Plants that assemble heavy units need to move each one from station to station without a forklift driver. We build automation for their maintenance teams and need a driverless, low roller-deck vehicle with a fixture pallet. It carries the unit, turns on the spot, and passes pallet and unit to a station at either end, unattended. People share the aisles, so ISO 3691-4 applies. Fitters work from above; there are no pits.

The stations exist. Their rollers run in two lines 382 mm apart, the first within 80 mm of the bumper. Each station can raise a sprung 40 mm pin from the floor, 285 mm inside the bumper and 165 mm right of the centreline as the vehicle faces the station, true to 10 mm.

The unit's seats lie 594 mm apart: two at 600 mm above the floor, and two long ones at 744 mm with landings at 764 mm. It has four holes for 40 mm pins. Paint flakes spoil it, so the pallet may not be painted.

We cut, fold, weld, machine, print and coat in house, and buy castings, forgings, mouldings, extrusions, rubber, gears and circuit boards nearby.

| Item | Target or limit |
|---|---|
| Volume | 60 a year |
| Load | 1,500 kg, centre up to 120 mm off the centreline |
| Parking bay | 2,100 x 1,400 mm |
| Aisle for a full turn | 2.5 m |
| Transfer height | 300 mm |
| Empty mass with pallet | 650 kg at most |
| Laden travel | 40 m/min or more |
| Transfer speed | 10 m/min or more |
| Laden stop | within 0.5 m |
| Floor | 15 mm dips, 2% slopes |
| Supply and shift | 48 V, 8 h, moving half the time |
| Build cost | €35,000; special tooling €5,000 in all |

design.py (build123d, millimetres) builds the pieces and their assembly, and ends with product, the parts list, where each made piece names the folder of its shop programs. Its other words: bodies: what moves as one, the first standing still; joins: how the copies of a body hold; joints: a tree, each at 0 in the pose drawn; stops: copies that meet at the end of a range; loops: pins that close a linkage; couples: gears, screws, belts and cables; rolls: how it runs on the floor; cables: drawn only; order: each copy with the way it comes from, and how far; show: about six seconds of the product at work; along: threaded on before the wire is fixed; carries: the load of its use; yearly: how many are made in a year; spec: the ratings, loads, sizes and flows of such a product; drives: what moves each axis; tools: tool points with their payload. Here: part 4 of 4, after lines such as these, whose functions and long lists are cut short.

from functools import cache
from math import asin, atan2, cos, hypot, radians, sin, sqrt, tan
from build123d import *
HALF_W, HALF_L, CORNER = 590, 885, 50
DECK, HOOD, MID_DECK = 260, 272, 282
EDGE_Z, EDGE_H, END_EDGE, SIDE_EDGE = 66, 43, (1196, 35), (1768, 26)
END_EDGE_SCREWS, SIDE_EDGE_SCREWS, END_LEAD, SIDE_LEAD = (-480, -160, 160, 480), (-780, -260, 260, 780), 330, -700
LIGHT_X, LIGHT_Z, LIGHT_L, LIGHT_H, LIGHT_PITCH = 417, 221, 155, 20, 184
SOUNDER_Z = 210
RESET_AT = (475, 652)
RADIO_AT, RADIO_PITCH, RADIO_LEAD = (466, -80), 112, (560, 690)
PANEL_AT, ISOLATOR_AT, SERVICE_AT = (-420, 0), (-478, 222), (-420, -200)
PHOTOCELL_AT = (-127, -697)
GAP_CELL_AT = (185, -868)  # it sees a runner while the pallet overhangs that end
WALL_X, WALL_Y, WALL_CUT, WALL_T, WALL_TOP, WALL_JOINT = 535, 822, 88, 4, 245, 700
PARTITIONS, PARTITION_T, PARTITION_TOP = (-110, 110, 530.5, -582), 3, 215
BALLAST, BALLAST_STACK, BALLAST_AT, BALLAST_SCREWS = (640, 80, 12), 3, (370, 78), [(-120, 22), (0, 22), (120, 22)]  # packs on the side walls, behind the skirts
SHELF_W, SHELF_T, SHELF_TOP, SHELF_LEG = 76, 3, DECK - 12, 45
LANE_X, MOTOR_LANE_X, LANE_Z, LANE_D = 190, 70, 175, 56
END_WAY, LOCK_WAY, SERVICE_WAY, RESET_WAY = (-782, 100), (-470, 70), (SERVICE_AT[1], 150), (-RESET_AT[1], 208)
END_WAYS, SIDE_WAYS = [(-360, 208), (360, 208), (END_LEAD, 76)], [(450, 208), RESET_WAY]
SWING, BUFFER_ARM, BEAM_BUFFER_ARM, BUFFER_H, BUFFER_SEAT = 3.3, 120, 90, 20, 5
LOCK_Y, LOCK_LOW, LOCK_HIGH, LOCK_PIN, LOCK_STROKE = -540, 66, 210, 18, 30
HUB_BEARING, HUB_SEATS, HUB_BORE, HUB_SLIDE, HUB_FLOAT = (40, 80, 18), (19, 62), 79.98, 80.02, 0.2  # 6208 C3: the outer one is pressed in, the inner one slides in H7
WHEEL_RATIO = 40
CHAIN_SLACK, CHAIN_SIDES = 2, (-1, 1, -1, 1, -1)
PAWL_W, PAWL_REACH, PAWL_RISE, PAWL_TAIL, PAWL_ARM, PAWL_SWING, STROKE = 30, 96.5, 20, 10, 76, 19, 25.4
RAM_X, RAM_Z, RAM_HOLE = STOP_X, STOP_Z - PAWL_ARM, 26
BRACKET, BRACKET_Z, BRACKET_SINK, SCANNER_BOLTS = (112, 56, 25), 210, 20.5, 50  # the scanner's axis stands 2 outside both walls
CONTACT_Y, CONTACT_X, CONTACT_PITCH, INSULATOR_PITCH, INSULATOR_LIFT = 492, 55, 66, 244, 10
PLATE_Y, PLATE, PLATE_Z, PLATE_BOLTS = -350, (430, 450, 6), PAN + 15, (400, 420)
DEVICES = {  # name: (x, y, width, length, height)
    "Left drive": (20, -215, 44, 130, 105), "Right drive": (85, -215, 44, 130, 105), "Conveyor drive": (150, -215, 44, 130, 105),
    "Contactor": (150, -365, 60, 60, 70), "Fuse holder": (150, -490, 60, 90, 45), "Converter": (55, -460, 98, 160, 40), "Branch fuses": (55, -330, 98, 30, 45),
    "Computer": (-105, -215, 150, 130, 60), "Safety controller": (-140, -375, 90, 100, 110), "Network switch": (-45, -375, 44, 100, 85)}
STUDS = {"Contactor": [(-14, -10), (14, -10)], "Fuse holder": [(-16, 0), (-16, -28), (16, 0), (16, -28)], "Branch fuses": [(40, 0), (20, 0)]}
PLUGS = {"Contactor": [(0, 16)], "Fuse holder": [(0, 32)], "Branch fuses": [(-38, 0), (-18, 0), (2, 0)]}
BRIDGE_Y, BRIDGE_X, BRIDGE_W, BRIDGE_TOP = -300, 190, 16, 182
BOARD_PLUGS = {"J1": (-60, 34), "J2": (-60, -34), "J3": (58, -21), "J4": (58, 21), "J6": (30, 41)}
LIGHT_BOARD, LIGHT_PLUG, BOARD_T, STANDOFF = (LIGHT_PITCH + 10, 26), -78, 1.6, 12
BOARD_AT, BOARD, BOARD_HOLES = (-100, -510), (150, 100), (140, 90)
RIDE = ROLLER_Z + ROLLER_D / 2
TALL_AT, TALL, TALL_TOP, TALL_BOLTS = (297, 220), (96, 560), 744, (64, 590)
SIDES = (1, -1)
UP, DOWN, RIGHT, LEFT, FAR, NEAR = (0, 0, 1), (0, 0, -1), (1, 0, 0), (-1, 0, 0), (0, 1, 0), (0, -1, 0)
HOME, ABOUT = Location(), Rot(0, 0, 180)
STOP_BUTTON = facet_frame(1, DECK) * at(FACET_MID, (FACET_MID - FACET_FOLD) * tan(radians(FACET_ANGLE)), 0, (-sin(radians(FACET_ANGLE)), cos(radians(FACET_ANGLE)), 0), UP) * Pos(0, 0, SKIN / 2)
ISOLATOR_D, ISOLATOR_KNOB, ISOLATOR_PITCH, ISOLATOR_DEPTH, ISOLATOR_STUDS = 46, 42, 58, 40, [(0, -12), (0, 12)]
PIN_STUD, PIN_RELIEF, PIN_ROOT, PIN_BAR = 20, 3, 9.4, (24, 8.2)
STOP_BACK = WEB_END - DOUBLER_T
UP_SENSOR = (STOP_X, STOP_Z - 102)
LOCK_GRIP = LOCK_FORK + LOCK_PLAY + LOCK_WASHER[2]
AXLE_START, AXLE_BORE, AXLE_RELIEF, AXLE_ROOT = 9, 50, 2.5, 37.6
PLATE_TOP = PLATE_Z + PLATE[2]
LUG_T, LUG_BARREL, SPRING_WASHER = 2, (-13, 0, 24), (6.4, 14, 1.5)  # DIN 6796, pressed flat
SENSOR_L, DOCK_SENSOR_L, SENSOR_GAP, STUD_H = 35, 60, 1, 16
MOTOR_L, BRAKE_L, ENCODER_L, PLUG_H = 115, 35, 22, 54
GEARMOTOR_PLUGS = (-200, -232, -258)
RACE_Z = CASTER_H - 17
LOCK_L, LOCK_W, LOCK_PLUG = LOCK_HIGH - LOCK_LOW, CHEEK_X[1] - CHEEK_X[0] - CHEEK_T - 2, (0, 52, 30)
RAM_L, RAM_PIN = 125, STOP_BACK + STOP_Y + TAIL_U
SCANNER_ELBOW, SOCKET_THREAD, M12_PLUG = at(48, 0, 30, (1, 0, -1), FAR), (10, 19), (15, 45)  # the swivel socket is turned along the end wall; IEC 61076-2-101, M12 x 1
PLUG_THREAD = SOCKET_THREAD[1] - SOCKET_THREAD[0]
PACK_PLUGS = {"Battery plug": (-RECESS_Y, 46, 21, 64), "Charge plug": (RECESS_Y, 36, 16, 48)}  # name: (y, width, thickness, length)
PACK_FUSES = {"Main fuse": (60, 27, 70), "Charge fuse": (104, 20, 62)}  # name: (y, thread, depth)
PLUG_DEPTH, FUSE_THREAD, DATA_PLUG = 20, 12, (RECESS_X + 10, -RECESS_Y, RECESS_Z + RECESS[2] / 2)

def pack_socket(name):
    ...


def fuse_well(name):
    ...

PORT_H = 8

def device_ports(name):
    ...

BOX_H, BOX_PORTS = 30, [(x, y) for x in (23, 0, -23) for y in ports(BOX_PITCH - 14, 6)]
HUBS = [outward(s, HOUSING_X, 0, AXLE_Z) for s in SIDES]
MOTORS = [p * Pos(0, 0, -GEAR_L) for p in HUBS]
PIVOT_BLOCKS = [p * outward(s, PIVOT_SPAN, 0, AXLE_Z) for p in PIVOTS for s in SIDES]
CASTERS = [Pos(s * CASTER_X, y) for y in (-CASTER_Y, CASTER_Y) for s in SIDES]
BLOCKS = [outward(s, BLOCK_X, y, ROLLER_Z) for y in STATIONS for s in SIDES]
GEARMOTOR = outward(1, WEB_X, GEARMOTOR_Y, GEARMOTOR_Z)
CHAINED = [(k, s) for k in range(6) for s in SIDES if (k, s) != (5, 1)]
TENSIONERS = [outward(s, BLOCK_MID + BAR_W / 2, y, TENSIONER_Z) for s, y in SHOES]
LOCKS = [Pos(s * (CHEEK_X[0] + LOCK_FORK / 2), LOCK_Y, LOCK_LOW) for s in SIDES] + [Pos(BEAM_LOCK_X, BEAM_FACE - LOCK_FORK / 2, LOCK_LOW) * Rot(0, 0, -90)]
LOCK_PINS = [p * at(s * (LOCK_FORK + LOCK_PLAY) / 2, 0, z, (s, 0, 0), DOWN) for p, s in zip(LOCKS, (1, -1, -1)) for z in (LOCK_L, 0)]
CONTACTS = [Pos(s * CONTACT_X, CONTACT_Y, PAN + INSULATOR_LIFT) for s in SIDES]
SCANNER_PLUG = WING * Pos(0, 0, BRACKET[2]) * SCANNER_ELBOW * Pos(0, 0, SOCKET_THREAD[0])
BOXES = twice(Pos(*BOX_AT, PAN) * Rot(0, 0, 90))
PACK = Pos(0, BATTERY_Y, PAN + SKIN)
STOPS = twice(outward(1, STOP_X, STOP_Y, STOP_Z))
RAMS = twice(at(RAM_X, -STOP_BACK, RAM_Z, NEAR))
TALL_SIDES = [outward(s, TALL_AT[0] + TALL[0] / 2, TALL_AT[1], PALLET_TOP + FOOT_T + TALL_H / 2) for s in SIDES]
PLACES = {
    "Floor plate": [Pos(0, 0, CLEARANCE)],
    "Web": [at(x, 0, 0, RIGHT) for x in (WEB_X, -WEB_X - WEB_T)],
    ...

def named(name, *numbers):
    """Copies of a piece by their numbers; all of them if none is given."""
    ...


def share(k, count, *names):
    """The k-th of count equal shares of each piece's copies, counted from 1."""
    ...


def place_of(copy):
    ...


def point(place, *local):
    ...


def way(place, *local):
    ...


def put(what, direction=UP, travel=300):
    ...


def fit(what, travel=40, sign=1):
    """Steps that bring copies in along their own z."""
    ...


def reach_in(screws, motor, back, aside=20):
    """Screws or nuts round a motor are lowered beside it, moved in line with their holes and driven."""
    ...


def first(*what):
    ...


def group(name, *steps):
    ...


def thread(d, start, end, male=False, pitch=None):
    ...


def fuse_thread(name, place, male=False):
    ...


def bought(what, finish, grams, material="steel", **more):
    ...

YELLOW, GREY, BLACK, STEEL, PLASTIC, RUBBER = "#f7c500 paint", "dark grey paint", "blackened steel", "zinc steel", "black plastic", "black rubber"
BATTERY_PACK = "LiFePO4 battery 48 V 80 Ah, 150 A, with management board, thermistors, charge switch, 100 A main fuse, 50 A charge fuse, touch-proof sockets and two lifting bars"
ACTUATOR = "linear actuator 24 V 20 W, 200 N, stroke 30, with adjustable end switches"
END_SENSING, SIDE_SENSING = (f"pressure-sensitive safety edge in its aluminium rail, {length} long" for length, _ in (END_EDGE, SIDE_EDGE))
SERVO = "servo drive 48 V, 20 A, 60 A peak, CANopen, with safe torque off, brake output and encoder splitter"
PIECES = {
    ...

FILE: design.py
    "Motor chain": bought("roller chain 08B-1, 48 links", BLACK, 410),
    "Actuator case": bought(ACTUATOR, "aluminium", 380),
    "Actuator rod": bought(ACTUATOR, "steel", 90),
    "Scanner": bought("safety laser scanner 24 V 6 W, 270 degrees, with Ethernet data for navigation and a swivel M12 socket", PLASTIC, 800, "aluminium",
                      threads=[thread(5, (s * SCANNER_BOLTS / 2, 0, 0), (s * SCANNER_BOLTS / 2, 0, 10)) for s in SIDES] + [thread(12, *[point(SCANNER_ELBOW, 0, 0, z) for z in SOCKET_THREAD], True, 1)]),
    "Scanner plug": bought("straight M12 plug, moulded on its lead", PLASTIC, 18, "TPU", threads=[thread(12, (0, 0, 0), (0, 0, PLUG_THREAD + 2), pitch=1)]),
    "Sounder": bought("sounder 24 V 0.5 W", PLASTIC, 25, "ABS"),
    "Junction box": bought("passive junction box, 18 keyed ports", "dark grey plastic", 310, "PA6"),
    "Battery": bought(BATTERY_PACK, "#24406e paint", 42000, threads=[fuse_thread(name, fuse_well(name)) for name in PACK_FUSES]),
    **{name: bought(BATTERY_PACK, "dark grey plastic", grams, "PA6", threads=[fuse_thread(name, HOME, True)]) for name, grams in zip(PACK_FUSES, (90, 45))},
    "Battery plug": bought("keyed two-pole plug 120 A, crimped on 16 mm2", "blue plastic", 110, "PC"),
    "Charge plug": bought("keyed two-pole plug 50 A, crimped on 10 mm2", "grey plastic", 45, "PC"),
    "Left drive": bought(SERVO, "black paint", 700, "aluminium"),
    "Right drive": bought(SERVO, "black paint", 700, "aluminium"),
    "Conveyor drive": bought(SERVO, "black paint", 700, "aluminium"),
    "Contactor": bought("DC contactor 150 A, M6 studs, 24 V coil, with precharge and mirror contact", PLASTIC, 450, "PA6"),
    "Fuse holder": bought("fuse holder with a 10 A fuse and 150 A bars for plus and minus, M6 studs, 80 V", "dark grey plastic", 180, "PA6"),
    "Branch fuses": bought("fuse block with three 40 A fuses and a minus bar, M6 studs, 80 V", "dark grey plastic", 150, "PA6"),
    "Converter": bought("DC converter 48 V to 24 V, 240 W", "aluminium", 650, "aluminium"),
    "Computer": bought("fanless navigation computer 24 V 30 W, with gyro, CAN and RS-485", "aluminium", 1400, "aluminium"),
    "Safety controller": bought("safety controller 24 V 7 W, PL e, with two-channel inputs, timed relay outputs, six valve outputs, and speed, direction and standstill monitors for three encoders", "yellow plastic", 600, "PC"),
    "Network switch": bought("Ethernet switch 24 V 3 W, 5 ports with PoE", "dark grey plastic", 300, "aluminium"),
    "End edge rail": bought(END_SENSING, "aluminium", 580, "aluminium", threads=[thread(4, (x, 0, 0), (x, 0, 4)) for x in END_EDGE_SCREWS]),
    "End edge": bought(END_SENSING, RUBBER, 900, "rubber EPDM"),
    "Side edge rail": bought(SIDE_SENSING, "aluminium", 860, "aluminium", threads=[thread(4, (y, 0, 0), (y, 0, 4)) for y in SIDE_EDGE_SCREWS]),
    "Side edge": bought(SIDE_SENSING, RUBBER, 1000, "rubber EPDM"),
    "Flush pull": bought("flush pull 88 x 56", "chrome", 70, "zinc"),
    "Stop button": bought("emergency stop button, 22 mm, 2 NC, 24 V 1 A", "#5a1210 plastic", 35, "PA6", threads=[thread(22, (0, 0, 0), (0, 0, -12), True, 1)]),
    "Isolator": bought("battery isolator switch 48 V 150 A, flange 70, M6 studs under boots", "#c0281e plastic", 220, "PA6"),
    "Service socket": bought("panel socket 22 mm with cap, 24 V 5 A", PLASTIC, 30, "PA6", threads=[thread(22, (0, 0, 0), (0, 0, -12), True, 1)]),
    "Panel nut": bought("panel nut M22 x 1", STEEL, 10, threads=[thread(22, (0, 0, 0), (0, 0, 6), pitch=1)]),
    "Reset button": bought("flush push button 12 mm, 24 V 1 A", PLASTIC, 12, "brass", threads=[thread(12, (0, 0, 0), (0, 0, -16), True, 1)]),
    "Photocell": bought("diffuse photocell M12 with test input and two outputs, 24 V 0.5 W", PLASTIC, 15, "brass", threads=[thread(12, (0, 0, 0), (0, 0, -16), True, 1)]),
    "Gap photocell": bought("diffuse photocell M12 with test input, 24 V 0.5 W", "#f7c500 plastic", 15, "brass", threads=[thread(12, (0, 0, 0), (0, 0, -16), True, 1)]),
    "Wireless client": bought("wireless client with built-in antenna, PoE 24 V 4 W", "white plastic", 180, "ABS"),
    "Operator panel": bought("touch panel 4.3 inch, 24 V 4 W", PLASTIC, 300, "ABS"),
    "Pallet buffer": bought("rubber buffer 125 x 80 x 65, two holes", RUBBER, 700, "rubber NR"),
    "Data tag": bought("passive RFID data carrier 90 x 88 x 30", PLASTIC, 220, "PA6"),
}
PIECES["Axle"]["threads"] = [thread(40, (0, 0, AXLE_START), (0, 0, HUB_SEATS[0]), True, 1.5)]
PIECES["Locating pin"]["threads"] = [thread(12, (0, 0, -PIN_RELIEF), (0, 0, -PIN_STUD), True)]

# Bodies and joints
HANDS, END_NAMES = ("right", "left"), ("near", "far")
CASTER_NAMES = [f"{end} {hand} caster" for end in END_NAMES for hand in HANDS]
PALLET = list(PLACES)[list(PLACES).index("Right beam"):]
BODIES, JOINTS, COUPLES, STOPS_AT, LOOPS, DRIVES = {"frame": ["Floor plate-1"]}, [], [], [], [], []


def joint(name, kind, base, place, axis, copies_on_it, **more):
    BODIES[name] = copies_on_it
    JOINTS.append({"name": name, "type": kind, "on": base, "moves": name, "at": point(place), "axis": list(axis), **more})


def sprocket(k, s):
    return f"Sprocket-{CHAINED.index((k, s)) + 1}"


def lock_joints(k, hand, body, axis):
    joint(f"{hand} lock", "hinge", "frame", LOCKS[k - 1], axis, named("Lock cylinder", k))
    joint(f"{hand} lock rod", "slide", f"{hand} lock", LOCKS[k - 1], UP, named("Lock rod", k), range=[-LOCK_STROKE / 2, LOCK_STROKE / 2])
    LOOPS.append({"between": [f"{hand} lock rod", body], "at": point(LOCKS[k - 1], 0, 0, LOCK_L), "axis": list(axis)})


# An uneven floor moves the rockers and the beam, as far as their buffers. Their three locks stay open for as long as the vehicle moves, in every kind of stop.
for k, hand in enumerate(HANDS, 1):
    joint(f"{hand} rocker", "hinge", "frame", place_of(f"Pivot shaft-{k}"), RIGHT,
          share(k, 2, "Rocker cheek", "Drive housing", "Housing screw", "Hub bearing outer", "Hub seal", "Gearbox case", "Gearbox screw", "Motor stator", "Motor brake", "Motor encoder", "Motor screw")
          + share(k, 4, "Caster plate", "Caster top", "Caster screw") + named("Pivot shaft", k) + share(2 * k - 1, 6, "Lock pin", "Lock washer", "Lock clip"),
          range=[-SWING, SWING], holds_by=share(k, 3, "Lock cylinder", "Lock rod"))
    lock_joints(k, hand, f"{hand} rocker", RIGHT)
    joint(f"{hand} wheel", "hinge", f"{hand} rocker", HUBS[k - 1], RIGHT, share(k, 2, "Axle", "Hub bearing inner", "Bearing spacer", "Locknut", "Wheel core", "Tyre", "Tyre ring", "Ring screw", "Wheel screw", "Gearbox output"))
    joint(f"{hand} rotor", "hinge", f"{hand} rocker", MOTORS[k - 1], RIGHT, share(k, 2, "Motor rotor", "Gearbox input"))
    COUPLES.append({"follows": f"{hand} rotor", "drive": f"{hand} wheel", "ratio": WHEEL_RATIO, "between": share(k, 2, "Gearbox input", "Gearbox output"), "unit": True})
    STOPS_AT += [{"joint": f"{hand} rocker", "at": angle, "between": [f"Rocker cheek-{2 * k - 1}", f"Rocker buffer-{2 * k - 1 + i}"]} for i, angle in enumerate((-SWING, SWING))]
    DRIVES.append({"joint": f"{hand} wheel", "by": share(k, 2, "Motor stator", "Motor rotor"), "rated": 86, "peak": 215, "speed": 450, "brake": True})
joint("caster beam", "hinge", "frame", place_of("Pivot shaft-3"), FAR,
      named("Beam cheek") + named("Lock arm") + share(2, 2, "Caster plate", "Caster top", "Caster screw") + ["Pivot shaft-3"] + share(5, 6, "Lock pin", "Lock washer", "Lock clip"),
      range=[-SWING, SWING], holds_by=share(3, 3, "Lock cylinder", "Lock rod"))
lock_joints(3, "beam", "caster beam", FAR)
STOPS_AT += [{"joint": "caster beam", "at": angle, "between": ["Beam cheek-1", f"Rocker buffer-{k}"]} for k, angle in ((5, SWING), (6, -SWING))]
for k, (name, base) in enumerate(zip(CASTER_NAMES, ("right rocker", "left rocker", "caster beam", "caster beam")), 1):
    joint(f"{name} swivel", "hinge", base, CASTERS[k - 1] * Pos(0, 0, RACE_Z), UP, named("Caster fork", k))
    for hand, wheel in zip(HANDS, share(k, 4, "Caster wheel")):
        joint(f"{name} {hand} wheel", "hinge", f"{name} swivel", place_of(wheel), RIGHT, [wheel])

joint("conveyor", "hinge", "frame", GEARMOTOR, RIGHT, ["Gearmotor output-1", "Sprocket-12", "Set screw-12"])
DRIVES.append({"joint": "conveyor", "by": ["Gearmotor case-1", "Gearmotor output-1"], "rated": 60, "peak": 150, "speed": 300, "brake": True})
for k in range(6):
    ends = [i for i, (shaft, _) in enumerate(CHAINED, 1) if shaft == k]
    joint(f"roller {k + 1}", "hinge", "frame", place_of(f"Roller shaft-{k + 1}"), RIGHT,
          share(k + 1, 6, "Roller shaft", "Roller", "Roller bearing inner") + [c for name in ("Key", "Sprocket", "Set screw") for c in named(name, *ends)])
COUPLES.append({"follows": "roller 1", "drive": "conveyor", "between": [sprocket(0, 1), "Sprocket-12"], "belt": "Motor chain-1"})
COUPLES += [{"follows": f"roller {k + 2}", "drive": f"roller {k + 1}", "between": [sprocket(k + 1, s), sprocket(k, s)], "belt": f"Roller chain-{k + 1}"} for k, s in enumerate(CHAIN_SIDES)]
for k, (end, s) in enumerate(zip(END_NAMES, SIDES), 1):
    joint(f"{end} actuator", "slide", "frame", RAMS[k - 1], (0, -s, 0), share(k, 2, "Actuator rod", "Actuator pin"), range=[0, STROKE])
    joint(f"{end} stop", "hinge", "frame", STOPS[k - 1], (-s, 0, 0), share(k, 2, "Pawl", "Pawl cushion"), range=[0, PAWL_SWING])
    STOPS_AT.append({"joint": f"{end} stop", "at": 0, "between": [f"Pawl-{k}", f"End wall-{k}"]})
    LOOPS.append({"between": [f"{end} stop", f"{end} actuator"], "type": "slot", "at": point(RAMS[k - 1], 0, 0, -RAM_PIN), "axis": list(RIGHT), "along": list(UP)})
    DRIVES.append({"joint": f"{end} actuator", "by": share(k, 2, "Actuator case", "Actuator rod"), "rated": 200, "peak": 300, "speed": 20, "brake": True})
STOPS_DOWN = {f"{end} actuator": STROKE for end in END_NAMES}
# The pallet leaves by either end, onto a station whose first roller stands within 80 of the bumper.
# Coming in. The conveyor may also creep with the stops up:
# it backs the pallet 10 off a stop before that is lowered. Only its full run needs them down.
joint("pallet", "slide", "frame", Pos(0, 0, RIDE), FAR, [c for name in PALLET for c in named(name)], range=[-500, 500], comes_out=True, lifts_off=True, after=STOPS_DOWN)
COUPLES.append({"follows": "pallet", "drive": "roller 4", "between": ["Runner-1", "Roller-7"], "friction": True})
next(j for j in JOINTS if j["name"] == "conveyor")["after"] = STOPS_DOWN


def joins(how, one, *others):
    return [[one, other, how] for item in others for other in ([item] if isinstance(item, str) else item)]


def pairs(how, ones, others):
    return [[a, b, how] for a, b in zip(ones, others)]


# Welds are MIG fillets; on the covers and the pallet they are TIG
JOINS = [
    *joins("weld", "Floor plate-1", named("Web"), named("Partition"), named("Sill"), named("Side wall"), named("End wall"), named("Dock socket")),
    *[j for k in (1, 2) for j in joins("weld", f"Web-{k}", named("Partition"), named("End wall"), f"Long bar-{k}", f"Short bar-{k}", f"Sill-{k}")],
    *[j for k in (1, 2) for j in joins("weld", f"Side wall-{k}", named("End wall"), f"Sill-{k}")],
    *[j for k in (1, 2) for j in joins("weld", f"Doubler-{k}", named("Web"), f"End wall-{k}") + joins("weld", f"Stop brace-{k}", f"Doubler-{k}", f"Web-{k}")],
    *[j for k in (1, 2) for rib in named("Lock rib", 2 * k - 1, 2 * k) for j in joins("weld", rib, "Floor plate-1", f"Web-{k}", f"Side wall-{k}", share(k, 2, "Lock lug"))],
    *joins("weld", "Lock rib-5", "Floor plate-1", "Partition-3", "End wall-2", named("Beam lug")),
    *joins("weld", "Web-2", named("Beam lug")),
    *joins("weld", "Side wall-2", "Isolator bracket-1"),
    *pairs("weld", named("Chain guard"), named("End wall")),
    *joins("weld", "Sill-3", "Partition-3", "End wall-2"),
    *[j for k in (1, 2) for cheek in share(k, 2, "Rocker cheek") for j in joins("weld", cheek, f"Pivot shaft-{k}", f"Caster plate-{k}")],
    *[j for cheek in named("Beam cheek") for j in joins("weld", cheek, "Pivot shaft-3", named("Caster plate", 3, 4))],
    *joins("weld", "Pivot shaft-3", named("Lock arm")),
    *joins("weld", "Beam cheek-1", "Lock arm-1"),
    *pairs("press", named("Pivot bush"), named("Pivot block")),
    *[j for k in (1, 2, 3) for j in joins("press", f"Sill-{k}", share(k, 3, "Pivot dowel"))],
    *pairs("snap", named("Lock clip"), named("Lock pin")),
    *[[f"{name}-1", "Battery-1", "snap"] for name in PACK_PLUGS],
    *[j for k in (1, 2) for j in joins("press", f"Drive housing-{k}", f"Hub bearing outer-{2 * k}", f"Hub seal-{k}") + joins("press", f"Axle-{k}", share(k, 2, "Hub bearing inner"))],
    *pairs("press", named("Tyre"), named("Wheel core")),
    *[j for k in range(1, 7) for j in joins("press", f"Roller shaft-{k}", share(k, 6, "Roller", "Roller bearing inner"))],
    *pairs("press", named("Roller bearing outer"), named("Bearing block")),
    *pairs("press", named("Pawl dowel"), named("Stop block")),
    *pairs("press", named("Actuator pin"), named("Actuator rod")),
    *[j for k in (1, 2) for j in joins("press", f"Scanner bracket-{k}", share(k, 2, "Bracket dowel"))],
    *[j for k in (1, 2) for j in joins("press", f"Rail-{k}", share(k, 2, "Clinch nut"))],
    *joins("press", "Electrical plate-1", share(1, 3, "Standoff")),
    *[j for k, hood_name in enumerate(("Near hood-1", "Far hood-1"), 1) for j in joins("weld", f"Fascia-{k}", f"Corner deck-{k}", hood_name)
      + joins("press", f"Fascia-{k}", share(k + 1, 3, "Standoff")) + joins("glue", f"Fascia-{k}", share(k, 2, "Lens"))],
    *[j for k, beam in enumerate(("Right beam-1", "Left beam-1"), 1) for j in joins("weld", beam, "Near beam-1", "Far beam-1", "Face plate-1", "Back plate-1", f"Runner-{k}", f"End post-{k}", named("Strike bar"))],
    *pairs("weld", named("Strike bar"), ["Face plate-1", "Back plate-1"]),
    *pairs("weld", named("Pin nut"), named("Short cap") + named("Tall cap")),
    *pairs("weld", ["Near beam-1", "Far beam-1"], ["Face plate-1", "Back plate-1"]),
    *pairs("weld", named("End post"), named("Post cap")),
    *[j for k in (1, 2) for j in joins("weld", f"Short upright-{k}", share(k, 2, "Short foot", "Short cap")) + joins("weld", f"Tall channel-{k}", share(k, 2, "Tall side", "Tall foot", "Tall cap"))
      + joins("weld", f"Tall side-{k}", share(k, 2, "Tall foot", "Tall cap"))],
]


# Order of assembly
def pivot_steps(k):
    blocks = (2 * k - 1, 2 * k)
    return [step for i in blocks for step in (
        group(f"pivot block {i}", first(f"Pivot block-{i}"), *fit(f"Pivot bush-{i}", sign=-1)), put(f"@pivot block {i}", way(PIVOT_BLOCKS[i - 1]), 40))]


def lock_foot(k):
    return [group(f"lock foot {k}", first(f"Lock rib-{2 * k - 1}"), put(share(k, 2, "Lock lug"), UP, 60), put(f"Lock rib-{2 * k}", NEAR, 60)), put(f"@lock foot {k}")]


def lock_pin(i, *way_out):
    """Pin, washer and clip are lowered beside their fork."""
    pin = LOCK_PINS[i - 1]
    return [{"put": [f"Lock pin-{i}"], "path": [way(pin, 0, 0, LOCK_GRIP + 7), *way_out, [0, 0, 250]]}, {"put": [f"Lock washer-{i}"], "path": [way(pin, 0, 0, -10), [0, 0, 300]]},
            {"put": [f"Lock clip-{i}"], "path": [[0, 0, 50], way(pin, 0, 0, -10), [0, 0, 250]]}]


def caster_steps(k):
    return [put(share(k, 4, "Caster top", "Caster fork", "Caster wheel"), DOWN, 200), *fit(share(k, 4, "Caster screw"))]


def rocker(k):
    out, inward = way(HUBS[k - 1]), way(HUBS[k - 1], *DOWN)
    bearing = lambda i: [f"Hub bearing {part}-{i}" for part in ("outer", "inner")]
    hub = group(f"hub {k}", first(f"Drive housing-{k}"), put(bearing(2 * k), out, 40), put(f"Hub seal-{k}", out, 20), put(f"Axle-{k}", out, 100),
                put(f"Bearing spacer-{k}", inward, 70), put(bearing(2 * k - 1), inward, 50), put(f"Locknut-{k}", inward, 30))
    wheel = group(f"wheel {k}", first(f"Wheel core-{k}"), put(f"Tyre-{k}", out, 70), *fit(f"Tyre ring-{k}"), *fit(share(k, 2, "Ring screw")))
    return [group(f"rocker {k}", first(f"Pivot shaft-{k}"), put(f"Rocker cheek-{2 * k}", out, 140), put(f"Rocker cheek-{2 * k - 1}", inward, 90), put(f"Caster plate-{k}", NEAR, 150),
                  *caster_steps(k), hub, put(f"@hub {k}", inward, 130), *fit(share(k, 2, "Housing screw")), wheel, put(f"@wheel {k}", out, 110), *fit(share(k, 2, "Wheel screw")), *pivot_steps(k),
                  put(share(k, 3, "Lock cylinder", "Lock rod"), UP, 220), *lock_pin(2 * k - 1)),
            put(f"@rocker {k}"), *lock_pin(2 * k, [0, 0, 70], [0, 60, 0])]


def from_middle(what, k, slide):
    return {"put": what, "path": [way(HUBS[k - 1], 0, 0, -slide), [0, 0, 300]]}


def roller_set(k):
    steps = [first(f"Roller shaft-{k}"), *fit(share(k, 6, "Roller"), 120)]
    for i in (2 * k - 1, 2 * k):
        out = way(BLOCKS[i - 1])
        steps += [put([f"Roller bearing inner-{i}", f"Roller bearing outer-{i}"], out, 50), put(f"Bearing block-{i}", out, 50)]
    for i in [i for i, (shaft, _) in enumerate(CHAINED, 1) if shaft == k - 1]:
        steps += [put(f"Key-{i}", UP, 20), *fit(f"Sprocket-{i}"), *fit(f"Set screw-{i}", 20)]
    return [group(f"roller set {k}", *steps), put(f"@roller set {k}", UP, 120)]

def tensioner(k):
    out = way(TENSIONERS[k - 1], 0, 0, 30)
    return [group(f"tensioner {k}", first(f"Tensioner plate-{k}"), *fit(f"Chain shoe-{k}"), *fit(share(k, 5, "Shoe screw"))), put(f"@tensioner {k}", UP, 100),
            *[{"put": share(k, 5, name), "path": [out, [0, 0, 100]]} for name in ("Tensioner washer", "Tensioner screw")]]


def load_stop(k):
    side, end = way(STOPS[k - 1], 0, 0, -45), way(RAMS[k - 1], 0, 0, 100)
    return [group(f"end deck {k}", first(f"End deck-{k}"), *fit(share(k, 2, "Photocell", "Gap photocell")), *fit(named("Thin nut", k + 2, k + 4), 40, -1)), put(f"@end deck {k}", UP, 100),
            group(f"load stop {k}", first(f"Stop block-{k}"), put(f"Pawl-{k}", UP, 150), *fit(f"Pawl dowel-{k}", 70), *fit(f"Pawl cushion-{k}")), put(f"@load stop {k}", UP, 150), *fit(share(k, 2, "Stop screw"), 70),
            {"put": [f"Actuator pin-{k}"], "path": [way(STOPS[k - 1], 0, 0, 45), end]}, *[{"put": named(name, k + 2), "path": [side, end]} for name in ("Stop sensor", "Sensor nut")]]


def pulls(*pairs_of_them):
    return [step for name, travel in (("Flush pull", 40), ("Pull screw", 40), ("Pull nut", 15)) for step in fit([c for k in pairs_of_them for c in share(k, 5, name)], travel)]


def end_fittings(k):
    return [
        *fit(f"Dock sensor-{k}", 250), *fit(f"Dock nut-{k}", 250), *[{"put": named(name, k), "path": [way(RAMS[k - 1], 0, 0, -25), [0, 0, 150]]} for name in ("Stop sensor", "Sensor nut")],
        {"put": share(k, 2, "Actuator case", "Actuator rod"), "path": [way(RAMS[k - 1], 0, 0, -45), [0, 0, 150]]}, *fit(share(k, 2, "Actuator screw"), 20),
        group(f"scanner {k}", first(f"Scanner bracket-{k}"), *fit(share(k, 2, "Bracket dowel"), 20, -1), *fit(f"Scanner-{k}"), *fit(share(k, 2, "Scanner screw"))),
        put(f"@scanner {k}", way(place_of(f"Scanner-{k}")), 120), *fit(share(k, 2, "Bracket screw"), 90), *fit(f"Scanner plug-{k}", 20), *fit(f"Sounder-{k}"), *fit(share(k, 2, "Sounder screw"))]


def skirt(k, where, screws):
    out = way(place_of(f"{where} edge-{k}"))
    return [group(f"{where} skirt {k}", first(f"{where} skirt-{k}"), put(share(k, 2, f"{where} edge rail", f"{where} edge"), out, 40), *fit(share(screws, 4, "Edge screw"), 15)), put(f"@{where} skirt {k}", out, 200)]


def end_cover(k, hood_name):
    return [group(f"end cover {k}", first(f"Fascia-{k}"), put(f"Corner deck-{k}", UP, 100), put(hood_name, UP, 100), *fit(share(k + 1, 3, "Standoff"), 20, -1), *fit(share(k, 2, "Lens"), 30, -1),
                  *fit(share(k, 2, "Light board"), 15, -1), *fit(share(k + 1, 3, "Board screw"), 10), *pulls(2 * k - 1, 2 * k),
                  *fit(f"Stop button-{k}"), *fit(f"Panel nut-{k}", 40, -1), *fit(f"Reset button-{k}"), *fit(f"Thin nut-{k}", 40, -1), *(fit("Deck grommet-1", 10) if k == 2 else [])),
            put(f"@end cover {k}", UP, 200)]


def uprights(k):
    out = way(TALL_SIDES[k - 1])
    return [
        group(f"short cap {k}", first(f"Short cap-{k}"), *fit(f"Pin nut-{k}")), group(f"tall cap {k}", first(f"Tall cap-{k}"), *fit(f"Pin nut-{k + 2}")),
        group(f"short upright {k}", first(f"Short foot-{k}"), put(f"Short upright-{k}"), put(f"@short cap {k}"), put(f"Short pad-{k}"), *fit(named("Pad screw", 2 * k - 1, 2 * k)), *fit(f"Locating pin-{k}")),
        put(f"@short upright {k}"),
        group(f"tall upright {k}", first(f"Tall foot-{k}"), put(f"Tall channel-{k}"), put(f"Tall side-{k}", out, 50), put(f"@tall cap {k}"), put(f"Tall pad-{k}"), put(f"Cheek pad-{k}", out, 50),
              *fit(named("Pad screw", 2 * k + 3, 2 * k + 4) + share(k, 2, "Cheek screw")), put(f"Rest-{k}"), *fit(share(k, 2, "Rest screw"), 50), *fit(f"Locating pin-{k + 2}")),
        put(f"@tall upright {k}")]


def each(steps, *numbers):
    return [step for k in numbers for step in steps(k)]


ORDER = [
    first("Floor plate-1"), put(named("Dock socket")), put(named("Web")), put(named("Partition")), put(named("Sill")), *each(lock_foot, 1, 2),
    group("lock foot 3", first("Lock rib-5"), put(named("Beam lug"), UP, 60)), put("@lock foot 3"),
    put(named("Doubler")), put(named("Stop brace")), put(named("End wall")), put(named("Side wall")), put("Isolator bracket-1"), put(named("Chain guard")),
    put(named("Long bar") + named("Short bar"), UP, 100),
    *fit(named("Lane grommet") + named("Web grommet") + named("Wall grommet"), 16), put(named("Rocker buffer") + named("Plate mount")), put(named("Bump screw") + named("Pivot dowel")),
    put(["Gearmotor case-1", "Gearmotor output-1"]) | {"path": [[-70, 0, 0], [0, 0, 300]]},
    *[{"put": named(name), "path": [[55, 0, 0], [0, 0, 300]]} for name in ("Gearmotor washer", "Gearmotor screw")], *reach_in(named("Gearmotor nut", 3, 4, 1, 2), GEARMOTOR, 30, 10),
    {"put": ["Sprocket-12"], "path": [[45, 0, 0], [0, 0, 300]]}, {"put": ["Set screw-12"], "path": [[0, 40, 0], [45, 0, 0], [0, 0, 300]]},
    *each(rocker, 1, 2),
    put(share(3, 3, "Lock cylinder", "Lock rod")), *lock_pin(6),
    group("caster beam", first("Pivot shaft-3"), put("Beam cheek-1", NEAR, 130), put("Beam cheek-2", FAR, 150), put("Lock arm-1", NEAR, 130), put("Lock arm-2", NEAR, 60),
          put("Caster plate-3", RIGHT, 160), put("Caster plate-4", LEFT, 160), *each(caster_steps, 3, 4), *pivot_steps(3)),
    put("@caster beam"), *lock_pin(5), put(named("Pivot screw")),
    *each(lambda k: [from_middle(share(k, 2, "Gearbox case", "Gearbox output", "Gearbox input"), k, 155), *reach_in(share(k, 2, "Gearbox screw"), HUBS[0], 37)], 1, 2),
    *each(lambda k: [from_middle(share(k, 2, "Motor stator", "Motor rotor", "Motor brake", "Motor encoder"), k, 40), *reach_in(share(k, 2, "Motor screw"), HUBS[0], 22)], 1, 2),
    put(named("Junction box")), put(named("Box screw")), *each(end_fittings, 1, 2),
    group("contacts", first("Insulator-1"), put(named("Charging contact"), DOWN, 30), *fit(named("Contact washer")), *fit(named("Contact screw")),
          *fit(named("Cable lug")), *fit(named("Spring washer")), *fit(named("Lug screw"))),
    put(named("Insulator spacer")), put("@contacts"), put(named("Insulator washer")), put(named("Insulator screw")),
    group("electrics", first("Electrical plate-1"), *fit(share(1, 3, "Standoff"), 20, -1), put("IO board-1"), *fit(share(1, 3, "Board screw")), put([f"{name}-1" for name in DEVICES]), put(named("Device screw")),
          put("Tie bridge-1"), put(named("Bridge screw"))),
    put("@electrics"), put(named("Plate screw")), *[{"put": [c], "path": [way(place_of(c), -20, 0, 0), [0, 0, 100]]} for c in named("Drip tray")],
    *[{"put": screws, "path": [way(place_of(screws[0]), 0, 0, 110), [0, 0, 100]]} for k in (1, 2) for screws in [share(k, 2, "Tray screw")]],
    put("Battery tray-1"), put("Isolator-1"), *fit(named("Isolator screw")),
    put(named("Shim"), UP, 100), *each(roller_set, *range(1, 7)), put(named("Block screw"), UP, 100), *each(tensioner, *range(1, 6)),
    {"put": named("Roller chain") + named("Motor chain"), "in_place": "wound"},  # laid round the sprockets and closed with a connecting link
    *each(lambda k: fit(named("Ballast plate", *range(k, 4 * BALLAST_STACK + 1, BALLAST_STACK)), 100), *range(1, BALLAST_STACK + 1)), *fit(named("Ballast screw"), 100),
    *each(lambda k: skirt(k, "Side", k + 2), 1, 2), *each(lambda k: skirt(k, "End", k), 1, 2), *fit(named("Skirt screw"), 70),
    *each(lambda k: [group(f"rail {k}", first(f"Rail-{k}"), *fit(share(k, 2, "Clinch nut"), 10), *fit(share(k, 2, "Guide strip")), *fit(share(k, 2, "Guide screw"))), put(f"@rail {k}", UP, 100)], 1, 2), *fit(named("Rail screw")),
    put(["Battery-1", "Main fuse-1", "Charge fuse-1"]), put("Battery strap-1"), put(named("Strap screw")), {"put": ["Battery plug-1", "Charge plug-1"], "path": [[-PLUG_DEPTH - 4, 0, 0], [0, 0, 100]]},
    group("lid", first("Middle deck-1"), *pulls(5)), put("@lid", UP, 60), *each(load_stop, 1, 2),
    *end_cover(1, "Near hood-1"), *end_cover(2, "Far hood-1"),
    group("right waist", first("Right waist cover-1"), put("Wireless client-1"), *fit(named("Panel screw", 1, 2)), *fit(named("Waist nut", 1, 2))), put("@right waist", UP, 150),
    group("left waist", first("Left waist cover-1"), put(["Operator panel-1", "Service socket-1"]), *fit(named("Panel screw", 3, 4)), *fit(named("Waist nut", 3, 4)), *fit("Panel nut-3", 50, -1)),
    put("@left waist", UP, 150),
    *fit(named("Deck screw")),
    group("pallet", first("Right beam-1"), put(["Near beam-1", "Far beam-1"], LEFT, 100), put("Left beam-1", LEFT, 100), put("Face plate-1", NEAR, 50), put("Back plate-1", FAR, 50), put(named("Strike bar"), DOWN, 50), put(named("Runner"), DOWN, 50),
          put(named("End post")), put(named("Post cap")), *each(uprights, 1, 2), put(named("Foot screw")), *fit(named("Foot nut"), 170),
          *fit(named("Pallet buffer") + named("Data tag")), *fit(named("Buffer screw") + named("Tag screw"), 80), {"put": named("Buffer nut"), "path": [[0, 30, 0], [0, 0, -120]]}),
    put("@pallet"),
]


# Wiring: the wireless client's lead lies on the deck
def cable(d, finish, *corners, start="frame"):
    """A cable along straight runs with round corners; its first two corners move with the body start."""
    points, through = [Vector(*c) for c in corners], []
    spans = [b - a for a, b in zip(points, points[1:])]
    turns = [0] + [tan(radians(a.get_angle(b)) / 2) for a, b in zip(spans, spans[1:])] + [0]
    radii = [0] + [min(6 * d, *(spans[i].length / (turns[i] + turns[i + 1] + 1e-6) for i in (k - 1, k))) for k in range(1, len(spans))] + [0]
    for k, span in enumerate(spans):
        along = span.normalized()
        a, b = points[k] + along * (radii[k] * turns[k]), points[k + 1] - along * (radii[k + 1] * turns[k + 1])
        for p in [a, b] if (b - a).length > 3 else [b if k else a]:
            through.append([start if k == 0 else "frame", [round(v, 1) for v in p], [round(v, 3) for v in along]])
    return {"d": d, "finish": finish, "through": through}


def on_unit(name, points, rise):
    x, y, _, _, height = DEVICES[name]
    return [(x + a, y + b, PLATE_TOP + height + rise) for a, b in points]


FREE = {name: on_unit(name, PLUGS.get(name) or device_ports(name), PORT_H) for name in DEVICES}
FREE.update({f"{name} studs": on_unit(name, points, STUD_H) for name, points in STUDS.items()})
FREE.update({f"{end} box": [point(place, x, y, BOX_H + PORT_H) for x, y in BOX_PORTS] for end, place in zip(END_NAMES, BOXES)})
FREE.update({ref: [(BOARD_AT[0] + x, BOARD_AT[1] + y, PLATE_Z + 22)] for ref, (x, y) in BOARD_PLUGS.items()})
POWER, SIGNAL, SAFE, DATA, MOTOR_LEAD = "#c0281e plastic", "grey plastic", "yellow plastic", "#1f7a3a plastic", "#e8700a plastic"


def port(name, z, k=0):
    """The way down from height z into a free socket of a unit, or onto a free stud."""
    x, y, top = FREE[name].pop(k)
    return [(x, y, z), (x, y, top)]


def link(d, finish, a, b, z, i=0, k=0):
    return cable(d, finish, *port(a, z, i)[::-1], *port(b, z, k))


def lane(s, dx, dz, start, z):
    """Forward along a web through the grommets, and up over the tie bridge."""
    x = s * (LANE_X + dx)
    return [(x, start, LANE_Z + dz), (x, PARTITIONS[0] - 30, LANE_Z + dz), (x, BRIDGE_Y + 70, z), (x, BRIDGE_Y - 20, z)]


def end_leads(end, turn):
    (way_y, way_z), (way_x, high), (low_x, low) = END_WAY, END_WAYS[1], END_WAYS[2]
    web = lambda s, dy, dz: [(s * 290, way_y + dy, way_z + dz), (s * 215, way_y + dy, way_z + dz), (s * 165, way_y + 28 + dy, way_z + dz), (s * 70, way_y + 28 + dy, 168 + dz)]
    wall = lambda s, dx, dz: [(s * (way_x + dx), -846, high + dz), (s * (way_x + dx), -798, high + dz)]
    light = lambda s: [(s * (LIGHT_X + LIGHT_PLUG), 16 - HALF_L, LIGHT_Z), (s * (LIGHT_X + LIGHT_PLUG), -858, LIGHT_Z), (s * 352, -834, high + 8), (s * 352, -798, high + 8)]
    tail = lambda place, length, run: [point(place, 0, 0, length), point(place, 0, 0, length + run)]
    leads = [
        (4, SIGNAL, 165, light(1) + web(1, 4, 10)),
        (4, SAFE, 171, [point(STOP_BUTTON, 0, 0, -30), point(STOP_BUTTON, 0, 0, -48), (470, -850, high - 8)] + wall(1, 6, -8) + web(1, -5, 9)),
        (3, SAFE, 177, [(RESET_AT[0], -RESET_AT[1], DECK - 18), (RESET_AT[0], *RESET_WAY), (560, *RESET_WAY), (550, -745, 198), (460, -838, 198)] + wall(1, 10, 0) + web(1, 9, 2)),
        (3, SAFE, 183, [(*GAP_CELL_AT, MID_DECK - 18), (*GAP_CELL_AT, 200), (300, -860, 200)] + wall(1, -6, -6) + web(1, 7, -7)),
        (4, SAFE, 159, [(END_LEAD, -HALF_L - 5, EDGE_Z), (END_LEAD, -798, EDGE_Z + 4)] + web(1, -1, -10)),
        (4, SAFE, 153, [(HALF_W + 5, SIDE_LEAD, EDGE_Z), (560, SIDE_LEAD, EDGE_Z), (555, -780, low), (480, -850, low), (low_x + 6, -850, low + 4), (low_x + 6, -800, low + 4)] + web(1, -10, -2)),
        (4, SIGNAL, way_z + 10, light(-1) + [(-290, way_y, way_z + 10), (-225, way_y, way_z + 10)]),
        (5, DATA, way_z - 10, tail(SCANNER_PLUG, M12_PLUG[1], 73) + wall(-1, 8, 2)[1:] + [(-290, way_y, way_z - 10), (-225, way_y, way_z - 10)]),
        (3, SAFE, way_z, tail(place_of("Stop sensor-3"), SENSOR_L, 70) + [(-300, -848, 199)] + wall(-1, 0, -9) + [(-290, way_y - 8, way_z), (-225, way_y - 8, way_z)]),
        (3, SAFE, UP_SENSOR[1], tail(place_of("Stop sensor-1"), SENSOR_L, 20)),
        (4, SAFE, 224, tail(place_of("Dock sensor-1"), DOCK_SENSOR_L, 115)),
        (4, SIGNAL, RAM_Z, [(RAM_X, RAM_L + 12 - STOP_BACK, RAM_Z), (RAM_X, -655, RAM_Z), (52, -655, RAM_Z), (36, -720, RAM_Z)]),
        (4, SIGNAL, 215, [(*PHOTOCELL_AT, MID_DECK - 18), (*PHOTOCELL_AT, 215)]),
        (3, SIGNAL, SOUNDER_Z, [(0, -WALL_Y, SOUNDER_Z), (0, -795, SOUNDER_Z)])]
    slots = (12, 12, 12, 6, 6, 6, -1, -1, -1, -1, -1, -1, -1, 0)
    return [cable(d, finish, *[point(turn, *p) for p in corners], *port(f"{end} box", z, k)) for (d, finish, z, corners), k in zip(leads, slots)]


def motor_leads(place, plugs, drive, x, wall_y, start):
    """Phases, brake and encoder: in an arch, which on a rocker is their slack, and through a grommet."""
    leads = []
    for z, d, finish, (dx, dz), height in zip(plugs, (9, 5, 6), (MOTOR_LEAD, SIGNAL, DATA), ((8, 8), (-8, 10), (-3, -2)), (204, 198, 192)):
        px, py, top = point(place, 0, PLUG_H, z)
        s, gx = (1 if py > wall_y else -1), x + dx * (1 if x > 0 else -1)
        through = [(gx, wall_y + s * 20, LANE_Z + dz), (gx, wall_y - s * 25, LANE_Z + dz), (gx, wall_y - s * 90, height)]
        leads.append(cable(d, finish, (px, py, top), (px, py, 232), *through, *port(drive, height), start=start))
    return leads


def lock_lead(k, s):
    (x, y, z), (way_y, way_z) = point(LOCKS[k], *LOCK_PLUG), LOCK_WAY
    return cable(6, SAFE, (x, y, z), (x, y, 52), (s * 290, way_y, 60), (s * 255, way_y, way_z), (s * 205, way_y, way_z), (s * 205, way_y, 202), *port("Safety controller", 202), start=f"{HANDS[k]} lock")


def beam_lock_lead():
    x, y, z = point(LOCKS[2], *LOCK_PLUG)
    return cable(6, SAFE, (x, y, z), (x, y, 52), (x, 570, 52), *lane(-1, -15, -8, 570, 200), *port("Safety controller", 200), start="beam lock")


def near_trunk(finish, unit, dx, dz, z):
    x, height = -LANE_X - dx, LANE_Z + dz
    return cable(7, finish, *port("near box", height)[::-1], (x, PARTITIONS[3] - 50, height), (x, PARTITIONS[3] + 40, height), *port(unit, z))


def far_trunk(finish, unit, dx, dz, z):
    return cable(7, finish, *port("far box", 213)[::-1], (LANE_X + dx, 660, 213), *lane(1, dx, dz, 570, z), *port(unit, z))


def poles(name):
    """Where the plus and the minus core leave a plug of the pack."""
    _, width, _, length = PACK_PLUGS[name]
    return [point(PACK * pack_socket(name), -s * width / 4, 0, length - PLUG_DEPTH) for s in SIDES]


def charge_lead(contact, pole, finish, x, z):
    lug = point(contact, *LUG_BARREL)
    return cable(7, finish, lug, (*lug[:2], z), (x, CONTACT_Y, z), (x, pole[1], z), (x, *pole[1:]), pole)


(PLUS, MINUS), BMS = poles("Battery plug"), point(PACK * Pos(*DATA_PLUG), 10, 0, 0)
ISOLATOR_IN, ISOLATOR_OUT = [(ISOLATOR_AT[0] + x, ISOLATOR_AT[1] - y, SHELF_TOP - ISOLATOR_DEPTH - STUD_H) for x, y in ISOLATOR_STUDS]
MOTOR_PLUGS, SERVOS = (-90, -MOTOR_L - BRAKE_L / 2, -MOTOR_L - BRAKE_L - ENCODER_L / 2), ("Left drive", "Right drive", "Conveyor drive")
RADIO_PLUG = (RADIO_AT[0] - 18, RADIO_AT[1] + 81, DECK + 12)
CABLES = [
    cable(9, POWER, PLUS, (-190, *PLUS[1:]), (-190, ISOLATOR_IN[1], 107), (*ISOLATOR_IN[:2], 107), ISOLATOR_IN),
    cable(9, POWER, ISOLATOR_OUT, (*ISOLATOR_OUT[:2], 150), (-330, 176, 165), *lane(-1, 0, -10, 176, 204), *port("Fuse holder studs", 204)),
    cable(9, RUBBER, MINUS, (-LANE_X - 12, *MINUS[1:]), *lane(-1, 12, 2, MINUS[1], 194), *port("Fuse holder studs", 194)),
    link(9, POWER, "Fuse holder studs", "Contactor studs", 175, 0, 1), link(9, POWER, "Contactor studs", "Branch fuses studs", 185),
    link(9, RUBBER, "Fuse holder studs", "Branch fuses studs", 160), link(7, POWER, "Fuse holder", "Converter", 150),
    *motor_leads(MOTORS[0], MOTOR_PLUGS, "Right drive", MOTOR_LANE_X, PARTITIONS[0], "right rocker"), *motor_leads(MOTORS[1], MOTOR_PLUGS, "Left drive", -MOTOR_LANE_X, PARTITIONS[0], "left rocker"),
    *motor_leads(GEARMOTOR, GEARMOTOR_PLUGS, "Conveyor drive", MOTOR_LANE_X, PARTITIONS[3], "frame"), beam_lock_lead(), lock_lead(0, 1), lock_lead(1, -1),
    *[link(10, POWER, "Branch fuses", name, 202) for name in SERVOS],
    *[link(5, POWER, "Converter", name, z) for name, z in (("Safety controller", 196), ("Computer", 190), ("Network switch", 184), ("J1", 140))],
    *[link(5, SAFE, "Safety controller", name, 188 + 4 * k, -1) for k, name in enumerate(("Contactor", *SERVOS))], link(5, SAFE, "Safety controller", "J6", 190),
    *[link(5, DATA, "Safety controller", name, 206, -1) for name in SERVOS],
    *[link(5, DATA, "Computer", name, 186 + 4 * k) for k, name in enumerate((*SERVOS, "Safety controller", "Network switch", "J2"))],
    *end_leads("near", HOME), *end_leads("far", ABOUT),
    near_trunk(SAFE, "Safety controller", 0, 12, 196), near_trunk(SIGNAL, "J3", -8, -6, 140), near_trunk(DATA, "Network switch", 8, 0, 188),
    far_trunk(SAFE, "Safety controller", -12, -4, 204), far_trunk(SIGNAL, "J4", -10, 8, 196), far_trunk(DATA, "Network switch", 0, 14, 188),
    cable(5, SAFE, (*SERVICE_AT, DECK - 30), (*SERVICE_AT, 205), (SERVICE_AT[0], -335, 205), (-310, -335, 205), (-310, *SERVICE_WAY), (-170, *SERVICE_WAY), (-160, BRIDGE_Y + 30, 190), *port("Safety controller", 190)),
    cable(5, DATA, (PANEL_AT[0] + 20, 65, DECK - 14), (PANEL_AT[0] + 20, 125, DECK - 14), (PANEL_AT[0] + 20, 320, 200), (-320, 320, 181), (-320, 164, 181), *lane(-1, -8, 6, 164, 186), *port("Network switch", 186)),
    cable(5, DATA, BMS, (LANE_X + 10, *BMS[1:]), *lane(1, 10, -8, BMS[1], 200)[:-1], *port("Computer", 200)),
    *map(charge_lead, CONTACTS, poles("Charge plug"), (POWER, RUBBER), (-195, -212), (125, 105)),
    cable(6, RUBBER, RADIO_PLUG, (RADIO_PLUG[0], 100, DECK + 9), (498, 180, DECK + 5), (532, 360, DECK + 5), (568, 470, DECK + 5), (566, 600, HOOD + 8), (RADIO_LEAD[0], RADIO_LEAD[1] - 40, HOOD + 24), (*RADIO_LEAD, HOOD + 24),
          (*RADIO_LEAD, HOOD + 3), (*RADIO_LEAD, 208), (RADIO_LEAD[0] + 4, 450, 208), (480, 450, 208), (320, 450, 170), *lane(1, 12, 2, 450, 192), *port("Network switch", 192)),
]


def transfer(end, turn):
    """The stop at that end goes down, the pallet runs out over it and back, and the stop comes up."""
    return [{"move": {name: to}, "seconds": seconds} for name, to, seconds in ((f"{end} actuator", STROKE, 0.4), ("conveyor", turn, 0.9), ("conveyor", 0, 0.8), (f"{end} actuator", 0, 0.3))]


product = {
    "name": "Two-way roller-deck AGV with fixture pallet",
    "yearly": 60,
    "pieces": PIECES,
    "bodies": BODIES,
    "joins": JOINS,
    "joints": JOINTS,
    "stops": STOPS_AT,
    "loops": LOOPS,
    "couples": COUPLES,
    "drives": DRIVES,
    "tools": [{"on": "Near beam-1", "at": [0, 0, TALL_TOP], "payload_kg": 1500}],
    "rolls": {"along": list(NEAR), "wheels": [[f"{hand} wheel", f"Tyre-{k}"] for k, hand in enumerate(HANDS, 1)]
              + [[f"{name} {hand} wheel", wheel] for k, name in enumerate(CASTER_NAMES, 1) for hand, wheel in zip(HANDS, share(k, 4, "Caster wheel"))]},
    "carries": [{"on": named("Short pad") + named("Tall pad"), "newtons": 14700}],
    # 48 V rail: battery, 80 Ah, 150 A; 100 A fuse inside the pack, ahead of its socket; keyed plug; isolator; bars of the fuse holder; contactor; a 40 A fuse to each of three servo drives of 20 A, 60 A peak.
    #   Single cores of 16 mm2 with ring lugs on studs from the plug to the branch fuses, and 2 x 6 mm2 to each drive. With both plugs pulled nothing outside the pack is live.
    # 48 V charging: the two floor contacts, 40 A; 10 mm2 cores; keyed plug; 50 A fuse inside the pack; the battery's own charge switch, which is open away from a charger.
    # 24 V rail: 10 A fuse; converter, 10 A; safety controller, computer, network switch and IO board. 5 V, 0.1 A, is made on the IO board.
    # Wheel motors and conveyor motor: phases (orange), brake (grey) and encoder (green) each to their drive, which releases the brake with 24 V from its yellow lead; drives on CAN from the computer.
    # Encoders of both wheels and of the conveyor: passed on by their drives (green) to the safety controller, which picks the scanners' fields and watches each axis' speed, direction and standstill.
    # Rocker and beam locks (yellow): both coils of each valve on outputs of the safety controller, and its position switch on an input. The pulse that shuts them is given only after both wheels have stood for 0.5 s.
    #   A stop button, an edge or a loss of power leaves them as they are: open in travel, shut in a transfer.
    # Stop buttons, reset buttons, sensing edges, the scanners' safety outputs, the stop sensors: junction box, yellow trunk, safety controller, which feeds them 24 V.
    #   A scanner's trip: the drives stop at 0.8 m/s2 under its watch, and then torque goes off and the brakes close.
    #   A stop button or an edge (stop category 1): both loops on J6 open, and the drives stop at 1.2 m/s2 whatever the load, so that a pallet on oily rollers slides 57 of its 100 mm.
    #   At standstill, after 0.7 s at most, or at once if a drive leaves that ramp, torque goes off, the contactor drops and the brakes close; alone they give 1.2 m/s2 laden.
    #   Travel needs all three locks open, both stops up.
    #   Each stop's actuator has a loop of its own on J6, closed only while the dock sensor at that end sees a station's pin and the locks are shut.
    #   The conveyor may pass 20 mm/s only with the stop at the docked end down; else its torque goes off and its brake closes.
    # Service socket (yellow, by the safety controller to the drives and valves): 24 V from a hand-held pack with a hold-to-run button opens the locks and releases the three brakes, and the dead vehicle is pushed away.
    #   Its lead and the operator panel's have a loop of slack, so that their cover lifts clear before they are unplugged.
    # Scanner data: junction box, green trunk, network switch, computer. Wireless client and operator panel: network switch, with power on the same lead.
    # Lights, sounders: junction box, grey trunk, J3 (near) and J4 (far) of the IO board, which is on RS-485 from the computer.
    #.
    "cables": CABLES,
    "order": ORDER,
    "show": [{"light": True, "seconds": 0.2}, {"move": {"roll": 600}, "seconds": 1.3}, *transfer("near", 600), {"move": {"roll": 0}, "seconds": 1.3}, *transfer("far", -450)],
    "spec": {"size": [1840, 1232, None], "grams": 640000, "volts": 48, "run_hours": 8},
}
